**Background**

Pharmacists and nurses move hazardous drugs, such as chemotherapy, between syringes, lines and bags. An ordinary male luer lock is open as soon as it is unscrewed, and drips. We need a single-use, needle-free closed male luer lock valve with a protective cap. A syringe or line locks on its female inlet. Its male outlet connects to ordinary female luer hubs.

**Goals**

- The outlet opens when a female hub is locked on and shuts by itself when the hub comes off, with no other action by the user.
- It opens on every hub within the standard's tolerances.
- No drop escapes at 3 bar, shut or locked, nor while connecting or disconnecting. No drop is left on the tip.
- Pushing a hub on takes at most 25 N, locking it at most 120 N mm.
- A locked joint bears a 35 N pull.
- The cap stays on in the bag, comes off with at most 20 N, never opens the valve and lets sterilising gas in.

**Constraints**

- 5,000,000 a year.
- Without cap, at most 42 mm long and 14 mm across.
- Male luer lock (ISO 594, now ISO 80369-7): tip 3.925 to 3.990 mm, 6% taper, at least 7.5 mm long, at least 2.1 mm past the collar. Collar thread 8.0 mm, crests 7.0 mm, right hand, two starts, pitch 2.5 mm.
- Female luer lock: mouth 4.270 to 4.315 mm, 6% taper over at least 7.5 mm, hub at most 6.73 mm, thread 7.8 mm across, same pitch. Lugs on mating hubs are up to 1.2 mm thick.
- Water- and ethanol-based drugs, 5 to 40 °C. No metal or adhesive touches the liquid.
- Sterilised once, by ethylene oxide or gamma rays. The tip may be wiped with 70% alcohol.

**Design reasoning**

**What a hub can push on**

The hub has to open the valve, so I start with what every hub offers. An open hub has no floor at a known depth, but it always has a rim, a ring between about 4.3 and 6.7 mm across. I let that rim push two arms that stand around the male cone, between 4.95 and 6.6 mm at their roots. They belong to a sliding actuator with a soft seal on its front end. When the arms go back, the seal lifts off the outlet.

The tolerances set the stroke. The tapers wedge between (4.270 − 3.990)/0.06 = 4.7 mm and (4.315 − 3.925)/0.06 = 6.5 mm in. The tip stands 2.6 mm past the collar and the arms end level with the collar's rim, so the actuator moves 2.1 to 3.9 mm. I give it 4.3 mm, so that the taper always wedges before the actuator bottoms.

I would like the valve to open only after the tapers have sealed. For the deepest hub the arms would have to start 6.5 mm behind the tip, and a hub that wedges at 4.7 mm would never reach them. Opening on every hub comes first, so some opening before the wedge remains.

**Why there are two valves**

With a front seal alone, line pressure stands behind the tip while it closes, and the last drop stays outside. I add a rear valve that shuts first. The room between the two then grows as the actuator returns, and draws liquid in from the outlet.

The obvious way is a piston with a coil spring. The spring must push the actuator towards the tip, so it stands behind the piston, in the liquid, and metal is not allowed there. A rubber bellows does the work of spring, sliding rear seal and suction chamber, and its closed end can be the rear valve.

The bellows is silicone of 70 Shore A with five folds, 1.1 mm thick measured radially. It is moulded 14.0 mm long from cuff to flange and sits in 12.7 mm. I estimate 6.8 N from it when shut and about 15 N at 2.6 mm of stroke, less than in proportion, because the folds soften as they tilt. On the way home it must beat about 1.4 N of dry seal drag and 2.2 N at the seat: 6.8 − 1.4 − 2.2 = 3.2 N to spare. All these forces are estimates still to be tested.

Its rear end is a 0.7 mm membrane with a slit 3.6 mm long. The actuator carries a blunt tube, the piercer, 2.6 mm across, which stands 0.5 mm short of it. The slit's edge is 2 × 3.6 = 7.2 mm round and the tube 8.2 mm, so the rubber stretches about 13% and grips. I expect the membrane to give some 0.9 mm before it parts, which puts opening at 1.4 mm of stroke, inside the 2.1 mm of the shallowest hub.

Two slots in the piercer connect the bellows' inside with the flow path. They end 3.4 mm short of its tip, so that the slit closes on a whole tube. The suction area is roughly the bellows' mean inside less the bore that the stem slides in, 14.2 − 4.5 = 9.7 mm². On the way back the slit closes only as the tube's end leaves it, between 1.2 and 0.5 mm of stroke. The tip seats at 0.25 mm, so the suction is 2 to 9 microlitres if the membrane stays put. It grips the tube, and if it follows it back by 0.5 − 0.25 = 0.25 mm, the tip may seat first and draw nothing in; to be tested.

**The narrow end**

Everything at the outlet has to fit inside a 4 mm cone. The outlet is 1.2 mm and opens into a conical seat. The tip seal is TPE of 50 Shore A, moulded on the polypropylene actuator and pressed 0.25 mm into the seat. The actuator's base lands on a web in the housing, which takes the rest of the spring's force, so the seal isn't crushed in storage.

Liquid runs down the piercer and a stem bore that narrows to 0.8 mm, then out of two side ports and round the tip seal. Behind the ports a bought silicone O-ring, 1.4 × 0.6 mm, stops it from running back along the stem. The bore grows from 2.40 to 2.43 mm for draft, so the squeeze is 20% falling to 17.5%. A collar in front of the groove runs 0.03 mm a side inside the bore and keeps the ring central.

The web has two windows for the arms. The two bridges left between them are 3.2 mm wide and carry the cone. They also stop the actuator from turning.

**Five million a year**

Housing and adapter are injection moulded in polycarbonate, which is stiff and holds the luer tapers. The housing narrows towards the tip and its grip ribs run out that way, so it leaves the cavity without side jaws. Its collar thread is unbroken and needs an unscrewing core. I plan for unscrewing tooling that takes the full pitch of 2.5 mm at this diameter, as tooling that ends at 2.4 mm would miss the standard. The adapter's outside thread is formed by side jaws and has the same pitch.

The actuator is injection moulded in medical polypropylene. Its ports and O-ring groove face the gaps between the arms, where slides can reach them. The bellows is liquid silicone, stripped off its core and slit by a blade afterwards. The cap is injection moulded in LDPE, soft enough to strip its inner ridge off the core.

Adhesive is ruled out between housing and adapter. A snap needs free travel to latch, and that would come off the 0.3 mm by which the adapter's ridge squeezes the bellows' flange. I weld them ultrasonically at a tongue and groove. Counting only the 0.4 mm base of the energy director, the weld has π × 10.35 × 0.4 = 13 mm². A 35 N pull, 18 N from 3 bar inside the 8.8 mm clamping ring and 20 N of spring make 73 N, or 5.6 MPa. Squeezing the flange may add half as much again, about 8 MPa in all. Solid polycarbonate bears about 60 MPa; what the weld bears after the alcohol wipe is to be tested.

**Putting it together**

1. Mould the tip seal on the actuator.
2. Roll the O-ring over the stem's cone into its groove.
3. Push the bellows' cuff into the actuator's base, in the open, where a camera can check it.
4. Turn the arms to the windows and lower the group into the housing, stem first.
5. Press on the adapter, which preloads the bellows, and weld.
6. Test every valve with air, shut and open, then fit the cap.

**Check against the brief**

*Size:* met, at 37.4 mm of 42 mm long with the seal's nub and 12.2 mm of 14 mm across the flange.

*Opens and shuts by itself, on every hub:* the geometry allows it, with 0.7 mm of stroke beyond the slit's opening on the shallowest hub. The slit and the return force are to be tested.

*No drop at 3 bar, shut or locked:* missed at the worst tolerances, otherwise to be tested. The O-ring has only about 0.1 mm of squeeze. Bore, groove, collar and cord must hold 0.03 mm each way, and at one extreme the collar's play is used up, at the other the ring loses touch on one side: on the deepest hub, squeeze less tolerances less play is 0.108 − 0.06 − 0.072 = −0.02 mm. Before release it needs a thicker cord or closer tolerances, besides luer-grade tooling and the air test on every valve.

*No drop while connecting or disconnecting:* missed with a line under pressure. The slit parts 4.0 mm in and a middling hub wedges at 5.2 mm, so the valve can weep for that moment, longer on a deep hub. Coming off, it can weep until the slit shuts, 3.8 to 3.1 mm in, or later if the membrane follows the tube. Before release, a seal other than the taper must hold between valve and hub over the whole stroke and leave the cone to the standard, tried at 3 bar on the shallowest and the deepest hub. It will cost some push and torque. Without pressure the suction should clear the tip; to be tested.

*Push and torque:* to be tested. The thread takes the thickest lug 2.6 + 1.2 + 0.3 = 4.1 mm in, 0.3 mm being the thread's run-in; up to there I estimate 15 N. Pushed until a middling hub wedges, it would be 19 N. I estimate 100 N mm for locking. The seal still to be added comes on top, as does 3 bar on the actuator, 9.7 × 0.3 = 2.9 N. Together they may take 25 − 19 = 6 N and 120 − 100 = 20 N mm at most.

*35 N pull:* to be tested. Only the weld is worked out, at about 8 MPa.

*Cap:* its lugs, 1.5 mm high, stop on the collar's rim, 0.8 mm outside the arms' ends and clear of the tip, so it can't open the valve: met. Gas has a way in along the helical ridge and between the lugs, but the channel is only about 0.06 mm deep, so sterilising under the cap, and in the closed room between the valves, is to be tested. Pull-off is estimated at 16 N; that and its hold in the bag are to be tested too.

*Male luer lock:* tip 2.6 mm past the collar, collar thread 8.0 mm with crests of 7.0 mm and two starts: met. The tip's diameter is missed: 3.98 mm, held to 0.03 mm each way, can reach 4.01 mm, over the 3.990 mm allowed. It must be drawn at 3.96 mm. The length of taper is met: the cone's rounded end takes 0.9 mm, so I make the cone 7.5 + 0.9 = 8.4 mm long. At 7.6 mm it would have only 6.7 mm of true taper. The collar's pitch is met too, at 2.5 mm. At 2.4 mm it would stray 0.16 mm over 4 mm of engagement.

*Female luer lock:* hub 6.6 mm and thread 7.8 mm are met. The mouth, 4.29 mm, is met only if held to 0.02 mm each way; 0.03 mm would break both limits. The socket's corner radius takes 0.2 mm, so I make it 7.7 mm deep, which leaves 7.5 mm of true taper: met. At 7.6 mm it would miss by 0.1 mm. Neither taper has length to spare, so both tolerances must run upwards.

*Wetted materials:* no metal or adhesive: met. Resistance to the drugs at 5 to 40 °C, the wipe and sterilising is to be tested.

*Volume:* every moulded piece suits multi-cavity tools. Five million a year is one valve every 6.3 s, day and night; the cavities and test stations for that are still to be worked out.

One point stays open: the inside of the bellows is wetted and flushes poorly. The suction needs that room, so the buyer must say how much drug may stay behind.

The model that follows doesn't have the added seal between valve and hub yet, nor the changes to tip and O-ring, and that holds up its release.

design.py (build123d, millimetres) builds the pieces and their assembly, and ends with product, the parts list, where each made piece names the folder of its shop programs. Its other words: bodies: what moves as one, the first standing still; joins: how the copies of a body hold; joints: a tree, each at 0 in the pose drawn; after: joints that move first; holds_by: the pair that keeps a setting, or hand, or load; loose: taken away before the rest moves; stops: copies that meet at the end of a range; order: each copy with the way it comes from, and how far; show: about six seconds of the product at work; stands: false if it is held, hung or bolted down; beside: lies by the product; bends: pressed aside as the other moves; limbs: a latch, tab or flap that bends as part of its piece; yearly: how many are made in a year; spec: the ratings, loads, sizes and flows of such a product; turn: leaves its place by turning.

FILE: design.py
"""Closed male luer lock valve with its cap."""
from math import radians, tan

from build123d import *


DRAFT_ANGLE = 0.75
DRAFT, LEAST_DRAFT = tan(radians(DRAFT_ANGLE)), tan(radians(0.55))
PLAY = 0.2  # running clearance of the mouldings

# Luer lock, ISO 594 and ISO 80369-7
TAPER, CONE_L, SOCKET_L = 0.06, 8.4, 7.7  # the cone's round end and the socket's corner leave each 7.5 of true taper
TIP_D, MOUTH_D = 3.98, 4.29
LOCK_D, LOCK_PITCH, LOCK_STARTS, LOCK_TOP = 8, 2.5, 2, 8.2  # the collar's thread has crests of 7.0
LUG_T, RUN_IN = 1.2, 0.3  # the thickest lug of a hub, and the depth of the first flank behind the rim
HUB_D, THREAD_D, CREST_W, ROOT_W = 6.6, 7.8, 1.25, 1.7  # the inlet's thread

# Housing; heights from the end of the male cone
DOME_H, OUTLET_D = 0.9, 1.2
COLLAR_D, RIM_Z, RIM_BREAK, STEP_Z = 10, 2.6, 0.1, 9.8
BODY_D, BODY_Z, NECK_Z = 10.25, 9.95, 22.7
HEAD_D, HEAD_Z, HEAD_TOP = 11.9, 24.1, 25.65
GATE_PAD_D, GATE_PAD_H, GATE_PAD_Z = 1.2, 0.1, 24.85
RIB_CREST, RIB_GROUPS, RIB_SPREAD, RIB_TURN = 5.85, 3, 30, -20
LONG_RIB, SHORT_RIB = (12.3, 1.3), (18.0, 0.9)  # height at which it runs out, radius of its section
SEAT_D, SEAT_Z, SEAT_TOP = 2.1, 0.4, 1.1
BORE_D, BORE_TOP_D, BORE_Z = 2.4, 2.43, 3.8  # polished, with a trace of draft
WEB_TOP, CHAMBER_D, LEDGE_Z, LEDGE_D = 10.1, 7.9, 24.1, 9.9  # the chamber backs the bellows under pressure
TONGUE_D, TONGUE_H = 10.8, 0.5
DIRECTOR_W, DIRECTOR_H = 0.4, 0.3  # energy director, drawn as moulded: the weld melts its whole height

# Adapter; heights from the underside of its flange
SEAM = 0.15
FLANGE_D, FLANGE_H, FLANGE_ROUND, ADAPTER_H = 12.2, 1.7, 0.6, 11.4
NECK = [(8.3, FLANGE_H), (7.95, 3.05), (7.35, 3.35), (6.95, 4.55), (7.3, 4.8), (HUB_D, 6.5)]  # diameter, height
THREAD_Z, THREAD_CUT_Z, THREAD_TURN = 6.9, 6.75, -73
FUNNEL_D, FUNNEL_TOP_D, WELD_PLAY = 5.6, 5.3, 0.1
CLAMP_D, CLAMP_W, CLAMP_H = 8.8, 0.6, 0.3  # ridge over the ledge, squeezes the bellows' flange 25% and keys it

# Actuator; heights as on the housing, with the valve shut
STROKE = 4.3  # 0.4 past the deepest hub, so that the tapers always wedge first
LOCKED = (MOUTH_D - TIP_D) / TAPER - RIM_Z  # the stroke on a middling hub
NOSE_D, NOSE_Z, STEM_Z, STEM_D = 0.7, 1.0, 2.0, 1.9
PORT_D, PORT_Z, WAY_D, WAY_MID_D, WAY_TOP_D = 0.8, 3.0, 0.8, 1.05, 1.55
RING_Z, RING_TOP, GUIDE_D = 4.15, 4.95, BORE_D - PLAY  # the sliding seal's groove, 72% full
LAND_D = BORE_D - 0.06  # the collar in front of the groove keeps the seal in the middle of its bore
BASE_TOP, BASE_D = 11.4, 7.6
GATE_FLAT_R, GATE_FLAT_H = 3.4, 0.9
GROOVE_IN, GROOVE_OUT, GROOVE_TOP, GROOVE_LEAD, VENT_D = 4.0, 6.4, 13.2, 0.7, 0.6
ARM_IN, ARM_OUT, ARM_GAP = 4.95, 6.6, 3.6
PIERCER_D, PIERCER_END_D, PIERCER_TOP, PIERCER_NOSE = 2.6, 2.15, 24.3, 1.5
SLOT_W, SLOT_Z, SLOT_TOP = 0.8, 13.8, 20.9  # they end short of the nose, so that the slit grips a whole tube

# Tip seal of TPE, 50 Shore A
NUB_D, NUB_H = 1.0, 0.2
SEAT_PRESS = 0.25  # takes 2.2 N

# Sliding seal: a silicone O-ring, 60 Shore A. Its cord, groove, collar and bore are held to 0.03 each way, as the luer cone is
RING_BORE, RING_CORD, RING_SQUEEZE = 1.4, 0.6, 0.2  # 1.4 N on the bore, and as much drag when it runs dry

# Bellows of silicone, 70 Shore A; heights from the end of its cuff.
# It is drawn free, so its cuff stands PRELOAD into the base on which it bears
PRELOAD = 1.3  # seats the tip seal against the sliding seal's drag
FOLDS, FOLD_IN, FOLD_OUT, FOLD_WALL, FOLD_ROUND = 5, 3.4, 5.1, 1.1, 0.3  # the wall is measured along the radius
CUFF_WALL, BEAD_H, BEAD_PRESS = 0.8, 0.9, 0.25  # the bead is squeezed 17% in a groove 80% full
GASKET_D, GASKET_H = 9.8, 1.2
MEMBRANE_D, MEMBRANE_T, MEMBRANE_PRESS = 4.2, 0.7, 0.2
PIERCER_GAP = 0.5  # the slit opens as the thread takes the hub, and is wide at the least engagement of 4.665
SLIT_GIVE = 0.9  # the membrane gives way so far before its slit parts
SLIT_L, SLIT_W, LIP_L = 3.6, 0.04, 1.8  # cut by a blade and pressed shut by the adapter's ridge and funnel; drawn as a hairline

# Cap; heights from its closed end
CAP_X, CAP_H, SHOULDER_Z, CAP_WALL = 17.4, 22, 13.1, 0.8
SKIRT_D, SKIRT_FOOT_D, CAP_RIM_D, CAP_RIM_H = 11.6, 11.35, 11.9, 0.7
CAP_STEM_D, CAP_STEM_TOP_D, CAP_FLOOR_Z = 5.6, 6.1, 1.2
FINS, FIN_W, FIN_Z, FIN_R, FIN_TOP_R, FIN_TURN = 4, 1.2, 1.4, 3.35, 3.65, -30
STOP_W, STOP_H, STOP_R = 1.2, 1.5, 4.0
RIDGE_PITCH, RIDGE_ROOT_W, RIDGE_CREST_W, RIDGE_TURNS = 1.05, 0.55, 0.1, 6.5
SKIRT_BORE, SKIRT_FOOT_BORE, RIDGE_D = 10.25, 10.1, 9.95  # the ridge grips the collar by 0.05 to 0.17

BASE_Z = WEB_TOP  # the base lands on the web, so that the spring doesn't crush the tip seal
RING_SEAT_D = BORE_D - 2 * RING_CORD * (1 - RING_SQUEEZE)
ADAPTER_Z = HEAD_TOP + SEAM
SPIGOT_L = ADAPTER_Z - LEDGE_Z - GASKET_H
FLOOR_Z = PIERCER_TOP + STROKE - ADAPTER_Z
BELLOWS_Z = BASE_TOP - PRELOAD
GASKET_Z = LEDGE_Z - BELLOWS_Z
MEMBRANE_Z = PIERCER_TOP + PIERCER_GAP - BELLOWS_Z
CAP_SEAT_Z = SHOULDER_Z + CAP_WALL
LOCK_LEAD = LOCK_PITCH * LOCK_STARTS
BRIDGE_W = ARM_GAP - 2 * PLAY
# Lock thread, ISO 594-2: two unbroken starts from the collar's rim to its floor, on an unscrewing core; drawn plain at its major diameter
LOCK_THREAD = {"male": False, "d": LOCK_D, "pitch": LOCK_PITCH, "starts": LOCK_STARTS, "from": [0, 0, RIM_Z], "to": [0, 0, LOCK_TOP]}


def corners(sketch, *points):
    """The corners of a sketch that lie at these points."""
    return [sketch.vertices().sort_by_distance(point)[0] for point in points]


def ridge(root_r, crest_r, root_w, crest_w, lead, turns, edge=0):
    """A right-hand helical ridge that starts on +X at z = 0, as half turns. edge rounds its crest."""
    outline = [(root_r, -root_w / 2), (crest_r, -crest_w / 2), (crest_r, crest_w / 2), (root_r, root_w / 2)]
    with BuildPart() as half:
        with BuildLine() as path:
            Helix(lead, lead / 2, root_r)
        with BuildSketch(Plane.XZ) as section:
            with BuildLine():
                Polyline(*outline, close=True)
            make_face()
            if edge:
                fillet(corners(section, *outline[1:3]), edge)
        sweep(path=path.line, is_frenet=True)
    return [Pos(0, 0, k * lead / 2) * Rot(0, 0, 180 * k) * half.part for k in range(round(2 * turns))]


def body_r(z):
    """The outside radius of the housing between its step and its head."""
    return BODY_D / 2 + DRAFT * (z - BODY_Z)


def make_housing():
    dome_r, tongue_top, tongue_r = (TIP_D + TAPER * DOME_H) / 2, HEAD_TOP + TONGUE_H, (LEDGE_D + TONGUE_D) / 4
    collar_foot = (LOCK_D / 2, CONE_L)
    ledge = (LEDGE_D / 2 - DRAFT * (tongue_top - LEDGE_Z), LEDGE_Z)
    head_foot = (HEAD_D / 2 - DRAFT * (HEAD_TOP - HEAD_Z), HEAD_Z)
    with BuildPart() as housing:
        with BuildSketch(Plane.XZ) as section:
            with BuildLine():
                Polyline((body_r(NECK_Z), NECK_Z), (BODY_D / 2, BODY_Z), (COLLAR_D / 2 + LEAST_DRAFT * (STEP_Z - RIM_Z), STEP_Z),
                         (COLLAR_D / 2, RIM_Z + RIM_BREAK), (COLLAR_D / 2 - RIM_BREAK, RIM_Z),
                         (LOCK_D / 2 + 0.15, RIM_Z), (LOCK_D / 2, RIM_Z + 0.15), collar_foot,  # lock collar, ISO 594-2
                         ((TIP_D + TAPER * CONE_L) / 2, CONE_L), (dome_r, DOME_H))  # male cone, ISO 594-1
                EllipticalCenterArc((OUTLET_D / 2, DOME_H), dome_r - OUTLET_D / 2, DOME_H, start_angle=270, arc_size=90)
                Polyline((OUTLET_D / 2, 0), (OUTLET_D / 2, SEAT_Z), (SEAT_D / 2, SEAT_TOP),  # outlet and seat
                         (BORE_D / 2, BORE_Z), (BORE_TOP_D / 2, WEB_TOP - 0.3), (BORE_TOP_D / 2 + 0.2, WEB_TOP),  # the sliding seal's bore
                         (CHAMBER_D / 2, WEB_TOP), (CHAMBER_D / 2 + LEAST_DRAFT * (LEDGE_Z - WEB_TOP), LEDGE_Z), ledge,
                         (LEDGE_D / 2, tongue_top), (tongue_r - DIRECTOR_W / 2, tongue_top), (tongue_r, tongue_top + DIRECTOR_H),  # energy director
                         (tongue_r + DIRECTOR_W / 2, tongue_top), (TONGUE_D / 2 - 0.01, tongue_top),
                         (TONGUE_D / 2, HEAD_TOP), (HEAD_D / 2, HEAD_TOP), head_foot)
                TangentArc(head_foot, (body_r(NECK_Z), NECK_Z), tangent=(-DRAFT, -1))
            make_face()
            fillet(corners(section, (HEAD_D / 2, HEAD_TOP), collar_foot, ledge), 0.2)
        revolve(axis=Axis.Z)
        # Grip ribs in groups of three: long, short, long
        for turn, (run_out, radius) in ((-RIB_SPREAD, LONG_RIB), (0, SHORT_RIB), (RIB_SPREAD, LONG_RIB)):
            with BuildPart(mode=Mode.PRIVATE) as rib:
                for z, crest, r in ((run_out, body_r(run_out) - 0.03, 0.7 * radius), (HEAD_Z, RIB_CREST, radius)):
                    with BuildSketch(Plane.XY.offset(z)), Locations((crest - r, 0)):
                        Circle(r)
                loft()
                Cylinder(LEDGE_D / 2, 2 * HEAD_TOP, mode=Mode.SUBTRACT)
            with PolarLocations(0, RIB_GROUPS, RIB_TURN + turn):
                add(rib)
        # Windows for the actuator's arms
        with BuildSketch(Plane.XY.offset(CONE_L)):
            Circle(ARM_OUT / 2 + PLAY)
            Circle(ARM_IN / 2 - PLAY, mode=Mode.SUBTRACT)
            Rectangle(BRIDGE_W, LOCK_D, mode=Mode.SUBTRACT)
        extrude(amount=WEB_TOP - CONE_L, taper=-DRAFT_ANGLE, mode=Mode.SUBTRACT)
        # Gate pad on the head
        with BuildSketch(Plane.YZ.offset(HEAD_D / 2 + GATE_PAD_H)), Locations((0, GATE_PAD_Z)):
            Circle(GATE_PAD_D / 2)
        extrude(amount=-3 * GATE_PAD_H)
    return housing.part


def make_adapter():
    groove_in, groove_out, groove_z = LEDGE_D / 2 - WELD_PLAY, TONGUE_D / 2 + WELD_PLAY, TONGUE_H - SEAM
    neck, socket_foot = [(d / 2, z) for d, z in NECK], ((MOUTH_D - TAPER * SOCKET_L) / 2, ADAPTER_H - SOCKET_L)
    with BuildPart() as thread:  # lock thread, ISO 594-2
        with Locations((0, 0, THREAD_Z)), PolarLocations(0, LOCK_STARTS, THREAD_TURN):
            add(ridge(HUB_D / 2 - 0.1, THREAD_D / 2, ROOT_W, CREST_W, LOCK_LEAD, 1.5, edge=0.15))
        split(bisect_by=Plane.XY.offset(ADAPTER_H), keep=Keep.BOTTOM)
        split(bisect_by=Plane.XY.offset(THREAD_CUT_Z))
    with BuildPart() as adapter:
        with BuildSketch(Plane.XZ) as section:
            with BuildLine():
                Polyline((FLANGE_D / 2, 0), (FLANGE_D / 2, FLANGE_H), *neck, (HUB_D / 2, ADAPTER_H),
                         (MOUTH_D / 2, ADAPTER_H), socket_foot,  # female cone, ISO 594-1
                         (WAY_TOP_D / 2, ADAPTER_H - SOCKET_L), (WAY_TOP_D / 2, FLOOR_Z), (FUNNEL_TOP_D / 2, FLOOR_Z),  # floor, stops the piercer
                         (FUNNEL_D / 2, -SPIGOT_L), ((CLAMP_D - CLAMP_W) / 2, -SPIGOT_L),  # the spigot backs the bellows
                         (CLAMP_D / 2 - CLAMP_W / 4, -SPIGOT_L - CLAMP_H), (CLAMP_D / 2 + CLAMP_W / 4, -SPIGOT_L - CLAMP_H),  # clamping ridge
                         ((CLAMP_D + CLAMP_W) / 2, -SPIGOT_L), (groove_in, -SPIGOT_L),
                         (groove_in, groove_z), (groove_out, groove_z), (groove_out, 0), close=True)  # weld groove
            make_face()
            fillet(corners(section, (FLANGE_D / 2, FLANGE_H)), FLANGE_ROUND)
            fillet(corners(section, *neck[:-1], socket_foot, (FUNNEL_TOP_D / 2, FLOOR_Z), (FUNNEL_D / 2, -SPIGOT_L)), 0.2)
        revolve(axis=Axis.Z)
        add(thread)
    return adapter.part


def make_actuator():
    arm_l, way_z = BASE_Z - RIM_Z, PORT_Z - PORT_D / 2 - 0.05
    stem_root, piercer_root = (GUIDE_D / 2 + 0.03, BASE_Z), (PIERCER_D / 2 + DRAFT * (PIERCER_TOP - PIERCER_NOSE - GROOVE_TOP), GROOVE_TOP + 0.2)
    with BuildPart() as actuator:
        # The two arms: a ring, parted by a gap
        with BuildSketch(Plane.XZ), Locations(((ARM_IN + ARM_OUT) / 4, BASE_Z)):
            Trapezoid((ARM_OUT - ARM_IN) / 2, arm_l, 90 - DRAFT_ANGLE, rotation=180, align=(Align.CENTER, Align.MIN))
        revolve(axis=Axis.Z)
        with BuildSketch(Plane.XZ), Locations((0, BASE_Z)):
            Trapezoid(ARM_GAP + 2 * DRAFT * arm_l, arm_l, 90 - DRAFT_ANGLE, align=(Align.CENTER, Align.MAX))
        extrude(amount=ARM_OUT, both=True, mode=Mode.SUBTRACT)
        # Nose, stem, base and piercer
        with BuildSketch(Plane.XZ) as section:
            with BuildLine():
                Polyline((0, NOSE_Z), (NOSE_D / 2, NOSE_Z), (NOSE_D / 2, STEM_Z), (STEM_D / 2, STEM_Z), (STEM_D / 2, RING_Z - 0.75),
                         (LAND_D / 2, RING_Z - 0.35), (LAND_D / 2, RING_Z),  # a cone leads the sliding seal over its collar
                         (RING_SEAT_D / 2, RING_Z), (RING_SEAT_D / 2, RING_TOP),  # groove of the sliding seal
                         (GUIDE_D / 2, RING_TOP), stem_root, (BASE_D / 2, BASE_Z), (BASE_D / 2, GROOVE_TOP),
                         (GROOVE_OUT / 2 + 0.2, GROOVE_TOP), (GROOVE_OUT / 2, GROOVE_TOP - GROOVE_LEAD), (GROOVE_OUT / 2, BASE_TOP),  # groove of the cuff
                         (GROOVE_IN / 2, BASE_TOP), (GROOVE_IN / 2, GROOVE_TOP - GROOVE_LEAD), piercer_root,  # a cone leads its bead on
                         (PIERCER_D / 2, PIERCER_TOP - PIERCER_NOSE), (PIERCER_END_D / 2, PIERCER_TOP),
                         (WAY_TOP_D / 2, PIERCER_TOP), (WAY_MID_D / 2, RING_TOP + 1.1),  # the bore steps down under the seal
                         (WAY_D / 2 + 0.015, RING_TOP + 0.6), (WAY_D / 2, way_z), (0, way_z), close=True)
            make_face()
            fillet(corners(section, stem_root, piercer_root), 0.25)
        revolve(axis=Axis.Z)
        with BuildSketch(Plane.XZ):
            with Locations((0, PORT_Z)):  # side ports
                Circle(PORT_D / 2)
            with Locations((0, (SLOT_Z + SLOT_TOP) / 2)):  # draw-back slots
                SlotOverall(SLOT_TOP - SLOT_Z, SLOT_W, rotation=90)
        extrude(amount=PIERCER_D, both=True, mode=Mode.SUBTRACT)
        # Vents on the dry side of the bead, which let the air out as the cuff goes in
        with BuildSketch(Plane.XY.offset(BASE_Z)), PolarLocations((GROOVE_IN + GROOVE_OUT) / 4, 2, 90):
            Circle(VENT_D / 2)
        extrude(amount=BASE_TOP - BASE_Z, mode=Mode.SUBTRACT)
        # Gate flat on the base, which keeps the gate's stub off the chamber's wall
        with BuildSketch(Plane.XY.offset(BASE_Z)), Locations((GATE_FLAT_R, 0)):
            Rectangle(BASE_D / 2, BASE_D, align=(Align.MIN, Align.CENTER))
        extrude(amount=GATE_FLAT_H, mode=Mode.SUBTRACT)
    return actuator.part


def make_tip_seal():
    slope = (SEAT_TOP - SEAT_Z) / (SEAT_D - OUTLET_D)
    cone = [(d / 2, SEAT_Z - SEAT_PRESS + slope * (d - OUTLET_D)) for d in (NUB_D, STEM_D)]  # pressed into the seat
    with BuildPart() as seal:
        with BuildSketch(Plane.XZ) as section:
            with BuildLine():
                Polyline((0, -NUB_H), (NUB_D / 2, -NUB_H), *cone, (STEM_D / 2, STEM_Z),
                         (NOSE_D / 2, STEM_Z), (NOSE_D / 2, NOSE_Z), (0, NOSE_Z), close=True)
            make_face()
            fillet(corners(section, (NUB_D / 2, -NUB_H)), 0.15)
        revolve(axis=Axis.Z)
    return seal.part


def make_sliding_seal():
    with BuildPart() as seal:
        Torus((RING_BORE + RING_CORD) / 2, RING_CORD / 2)
    return seal.part


def make_bellows():
    cuff_in, cuff_out, cuff_h = GROOVE_OUT / 2 - CUFF_WALL, GROOVE_OUT / 2, GROOVE_TOP - BASE_TOP
    leg = (GASKET_Z - cuff_h) / (2 * FOLDS)
    inside = [((FOLD_IN if k % 2 else FOLD_OUT) / 2, cuff_h + k * leg) for k in range(1, 2 * FOLDS)]
    outside = [(r + FOLD_WALL, z) for r, z in inside]
    gasket_top, top = GASKET_Z + GASKET_H, MEMBRANE_Z + MEMBRANE_T
    with BuildPart() as bellows:
        with BuildSketch(Plane.XZ) as section:
            with BuildLine():
                EllipticalCenterArc((cuff_in, BEAD_H / 2), cuff_in - GROOVE_IN / 2 + BEAD_PRESS, BEAD_H / 2, start_angle=90, arc_size=180)  # bead
                Polyline((cuff_in, 0), (cuff_out, 0), (cuff_out, cuff_h), *outside, (cuff_out, GASKET_Z),
                         (GASKET_D / 2, GASKET_Z), (GASKET_D / 2, gasket_top),  # flange
                         (FUNNEL_D / 2 + MEMBRANE_PRESS, gasket_top), (FUNNEL_D / 2, top), (0, top),  # membrane
                         (0, MEMBRANE_Z), (MEMBRANE_D / 2, MEMBRANE_Z), (MEMBRANE_D / 2, GASKET_Z),
                         *inside[::-1], (cuff_in, cuff_h), (cuff_in, BEAD_H))
            make_face()
            fillet(corners(section, *inside, *outside, (cuff_out, 0), (cuff_out, GASKET_Z)), FOLD_ROUND)
        revolve(axis=Axis.Z)
        with BuildSketch(Plane.XY.offset(MEMBRANE_Z)):  # slit
            Rectangle(SLIT_L, SLIT_W)
        extrude(amount=MEMBRANE_T, mode=Mode.SUBTRACT)
    return bellows.part


def make_cap():
    foot_r, top_r, rim_z = CAP_STEM_D / 2, CAP_STEM_TOP_D / 2, CAP_H - CAP_RIM_H
    with BuildPart() as cap:
        with BuildSketch(Plane.XZ) as section:
            with BuildLine():
                Polyline((0, 0), (foot_r, 0), (top_r, SHOULDER_Z), (SKIRT_FOOT_D / 2, SHOULDER_Z), (SKIRT_D / 2, rim_z),
                         (CAP_RIM_D / 2 - 0.02, rim_z), (CAP_RIM_D / 2, CAP_H),
                         (SKIRT_BORE / 2 + 0.2, CAP_H), (SKIRT_BORE / 2, CAP_H - 0.5), (SKIRT_FOOT_BORE / 2, CAP_SEAT_Z),
                         (top_r - CAP_WALL, CAP_SEAT_Z), (foot_r - CAP_WALL, CAP_FLOOR_Z), (0, CAP_FLOOR_Z), close=True)
            make_face()
            fillet(corners(section, (foot_r, 0), (top_r, SHOULDER_Z), (SKIRT_FOOT_D / 2, SHOULDER_Z),
                           (top_r - CAP_WALL, CAP_SEAT_Z), (foot_r - CAP_WALL, CAP_FLOOR_Z)), 0.4)
        revolve(axis=Axis.Z)
        # Grip ribs on the stem
        with BuildPart(mode=Mode.PRIVATE) as fin:
            for z, root, tip, w in ((FIN_Z, foot_r, FIN_R, FIN_W), (SHOULDER_Z, top_r, FIN_TOP_R, FIN_W + 0.25)):
                with BuildSketch(Plane.XY.offset(z)), Locations((tip, 0)):
                    RectangleRounded(tip - root + 0.5, w, 0.25, align=(Align.MAX, Align.CENTER))
            loft()
        with PolarLocations(0, FINS, FIN_TURN):
            add(fin)
        # Stops for the collar's rim
        with BuildSketch(Plane.XY.offset(CAP_SEAT_Z)), PolarLocations(STOP_R, FINS, FIN_TURN):
            Rectangle(SKIRT_BORE / 2 + 0.1 - STOP_R, STOP_W, align=(Align.MIN, Align.CENTER))
        extrude(amount=STOP_H)
        # Helical ridge, which grips the collar and lets sterilising gas by
        with Locations(Pos(0, 0, CAP_SEAT_Z + RIDGE_PITCH / 2) * Rot(0, 0, -90)):
            add(ridge(SKIRT_BORE / 2 + 0.05, RIDGE_D / 2, RIDGE_ROOT_W, RIDGE_CREST_W, RIDGE_PITCH, RIDGE_TURNS))
    return cap.part


if __name__ == "__main__":
    valve = Pos(0, 0, NUB_H)
    assembly = Compound(children=[
        valve * make_housing(),  # Housing-1
        valve * Pos(0, 0, ADAPTER_Z) * make_adapter(),  # Adapter-1
        valve * make_actuator(),  # Actuator-1
        valve * make_tip_seal(),  # Tip seal-1
        valve * Pos(0, 0, (RING_Z + RING_TOP) / 2) * make_sliding_seal(),  # Sliding seal-1
        valve * Pos(0, 0, BELLOWS_Z) * make_bellows(),  # Bellows-1
        Pos(CAP_X, 0, 0) * make_cap(),  # Cap-1
    ])

CAP_CLEAR = -CAP_H - 1
CAP_ON = NUB_H + RIM_Z - CAP_SEAT_Z - STOP_H
CAP_GRIP = CAP_H - CAP_SEAT_Z - STOP_H
LIPS = {"front lip": -1, "back lip": 1}  # the two sides of the slit
SHUT = {"valve": 0, **dict.fromkeys(LIPS, 0)}
OPEN = {"valve": LOCKED, **dict.fromkeys(LIPS, 90)}
LOCK_TURN = 360 * (LOCKED - LUG_T - RUN_IN) / LOCK_LEAD  # from where the thread has a lugged hub
ON_RIBS, ON_CAP = [0, -BODY_D / 2, SHORT_RIB[0]], [CAP_X, -CAP_STEM_D / 2, SHOULDER_Z / 2]

product = {
    "name": "Closed male luer lock valve with cap",
    "yearly": 5000000,
    "pieces": {
        "Housing": {"folder": "housing", "material": "PC", "finish": "#a3d6b4 plastic", "threads": [LOCK_THREAD]},
        "Adapter": {"folder": "adapter", "material": "PC", "finish": "white plastic"},
        "Actuator": {"folder": "actuator", "material": "PP medical", "finish": "white plastic"},
        "Tip seal": {"folder": "tip_seal", "material": "TPE", "finish": "#aebfb4 plastic"},
        "Sliding seal": {"bought": f"ORING {RING_BORE}x{RING_CORD}", "material": "silicone", "finish": "#dfe3e6 plastic"},
        "Bellows": {"folder": "bellows", "material": "silicone", "finish": "#dfe3e6 plastic"},
        "Cap": {"folder": "cap", "material": "LDPE", "finish": "clear"},
    },
    "bodies": {"housing": ["Housing-1", "Adapter-1", "Bellows-1"], "actuator": ["Actuator-1", "Tip seal-1", "Sliding seal-1"], "cap": ["Cap-1"]},
    "joins": [["Adapter-1", "Housing-1", "weld"],  # ultrasonic
              ["Tip seal-1", "Actuator-1", "overmould"]],
    "joints": [{"name": "valve", "type": "slide", "on": "housing", "moves": "actuator", "at": [0, 0, BASE_Z], "axis": [0, 0, 1], "range": [0, STROKE]},
               {"name": "cap", "type": "turn-slide", "on": "housing", "moves": "cap", "at": [CAP_X / 2, 0, 0], "axis": [0, 0, 1],
                "range": {"slide": [CAP_CLEAR, 0], "turn": [0, 180]}, "after": {"cap.slide": CAP_CLEAR}, "loose": True, "holds_by": ["Cap-1", "Housing-1"]}],
    "stops": [{"joint": "valve", "at": 0, "between": ["Actuator-1", "Housing-1"]},
              {"joint": "valve", "at": STROKE, "between": ["Actuator-1", "Adapter-1"]}],
    "limbs": [{"name": name, "of": "Bellows-1", "axis": [-side, 0, 0], "range": [0, 90],
               "box": [[-SLIT_L / 2, min(0, side * LIP_L), MEMBRANE_Z - 0.01], [SLIT_L / 2, max(0, side * LIP_L), MEMBRANE_Z + MEMBRANE_T + 0.01]],
               "at": [0, side * LIP_L, NUB_H + BELLOWS_Z + MEMBRANE_Z + MEMBRANE_T / 2]} for name, side in LIPS.items()],
    # The return spring is the rubber bellows: clamped at its flange, and pressed back by the actuator's base from PRELOAD on
    "bends": [["Bellows-1", "Actuator-1"]],
    "order": [{"put": ["Housing-1"]},
              # The tip seal is moulded in place on the actuator, not slid on
              {"group": "stem", "steps": [{"put": ["Actuator-1"]}, {"put": ["Tip seal-1"], "from": [0, 0, -1], "travel": 3},
                                          {"put": ["Sliding seal-1"], "from": [0, 0, -1], "travel": 6},
                                          # In the open: a split collet in the first fold pushes the cuff home, and a camera checks it
                                          {"put": ["Bellows-1"], "from": [0, 0, 1], "travel": 20}]},
              {"put": ["@stem"], "from": [0, 0, 1], "travel": 30},
              {"put": ["Adapter-1"], "from": [0, 0, 1], "travel": 5},
              {"put": ["Cap-1"], "from": [1, 0, 0], "travel": 10}],
    "show": [{"move": OPEN, "seconds": 1.5}, {"move": SHUT, "seconds": 1.5}, {"move": {"cap.slide": CAP_CLEAR}, "seconds": 1},
             {"move": {"cap.turn": 180}, "seconds": 1}, {"move": {"cap.slide": CAP_ON}, "seconds": 1}],
    "stands": False,
    "beside": ["Cap-1"],
    "spec": {
        "size": [None, FLANGE_D, NUB_H + ADAPTER_Z + ADAPTER_H], "grams": 2.7,
        "mates": [["Housing-1", "luer male lock"], ["Adapter-1", "luer female lock"]],
        "wetted": ["Housing-1", "Adapter-1", "Actuator-1", "Tip seal-1", "Sliding seal-1", "Bellows-1"],
        "meets": ["water", "ethanol"], "range_c": [5, 40], "bar": 3,
        "flows": [{"of": "water", "bar": 3, "in": [0, 0, ADAPTER_Z + ADAPTER_H - 1], "out": [0, 0, NUB_H + 0.1], "open": OPEN, "shut": SHUT, "bore": PORT_D}],
        "loads": [{"on": "Adapter-1", "newtons": 35, "way": [0, 0, 1]}, {"in": "Adapter-1", "bar": 3}],
        "acts": [
            {"act": "luer lock, syringe on the inlet", "mate": "luer male lock", "grip": "Housing-1", "at": ON_RIBS, "by": ["thread", "wedging taper"],
             "curve": [[0, 2], [200, 4], [250, 30], [270, 100]], "source": "worked"},
            {"act": "push cap, off the collar", "mate": "cap", "grip": "Cap-1", "at": ON_CAP, "hold": "Housing-1", "by": [["Cap-1", "Housing-1"]],
             "curve": [[0, 16], [CAP_GRIP / 2, 6], [CAP_GRIP, 0]], "source": "worked"},
            {"act": "open the valve with a female hub", "joint": "valve", "from": 0, "to": LOCKED, "grip": "Actuator-1", "hold": "Housing-1",
             "at": [(ARM_IN + ARM_OUT) / 4, 0, NUB_H + RIM_Z],
             "by": ["Bellows-1", ["Bellows-1", "Actuator-1"], ["Sliding seal-1", "Housing-1"], ["Tip seal-1", "Housing-1"]],
             "curve": [[0, 6], [SEAT_PRESS, 9.5], [PIERCER_GAP, 10.5], [PIERCER_GAP + SLIT_GIVE, 14.5], [LOCKED, 19]], "source": "worked"},
            {"act": "luer lock, outlet on a female hub", "mate": "luer female lock", "grip": "Housing-1", "at": ON_RIBS, "by": ["Bellows-1", "thread", "wedging taper"],
             "curve": [[0, 35], [LOCK_TURN - 20, 42], [LOCK_TURN, 100]], "source": "worked"},
            {"act": "luer lock, outlet off the hub", "mate": "luer female lock", "grip": "Housing-1", "at": ON_RIBS, "by": ["Bellows-1", "thread", "wedging taper"],
             "curve": [[0, 70], [15, 6], [LOCK_TURN, 4]], "source": "worked"},
            {"act": "carry the cap past the tip", "joint": "cap.slide", "from": 0, "to": CAP_CLEAR, "grip": "Cap-1", "at": ON_CAP, "hold": "Housing-1",
             "by": [], "curve": [[0, 0], [CAP_CLEAR, 0]], "source": "worked"},
            {"act": "bring the cap under the tip", "joint": "cap.turn", "from": 0, "to": 180, "grip": "Cap-1", "at": ON_CAP, "hold": "Housing-1",
             "by": [], "curve": [[0, 0], [180, 0]], "source": "worked"},
            {"act": "push cap, on the collar", "mate": "cap", "grip": "Cap-1", "at": ON_CAP, "hold": "Housing-1", "by": [["Cap-1", "Housing-1"]],
             "curve": [[0, 0], [CAP_GRIP / 2, 6], [CAP_GRIP, 16]], "source": "worked"},
        ],
    },
}
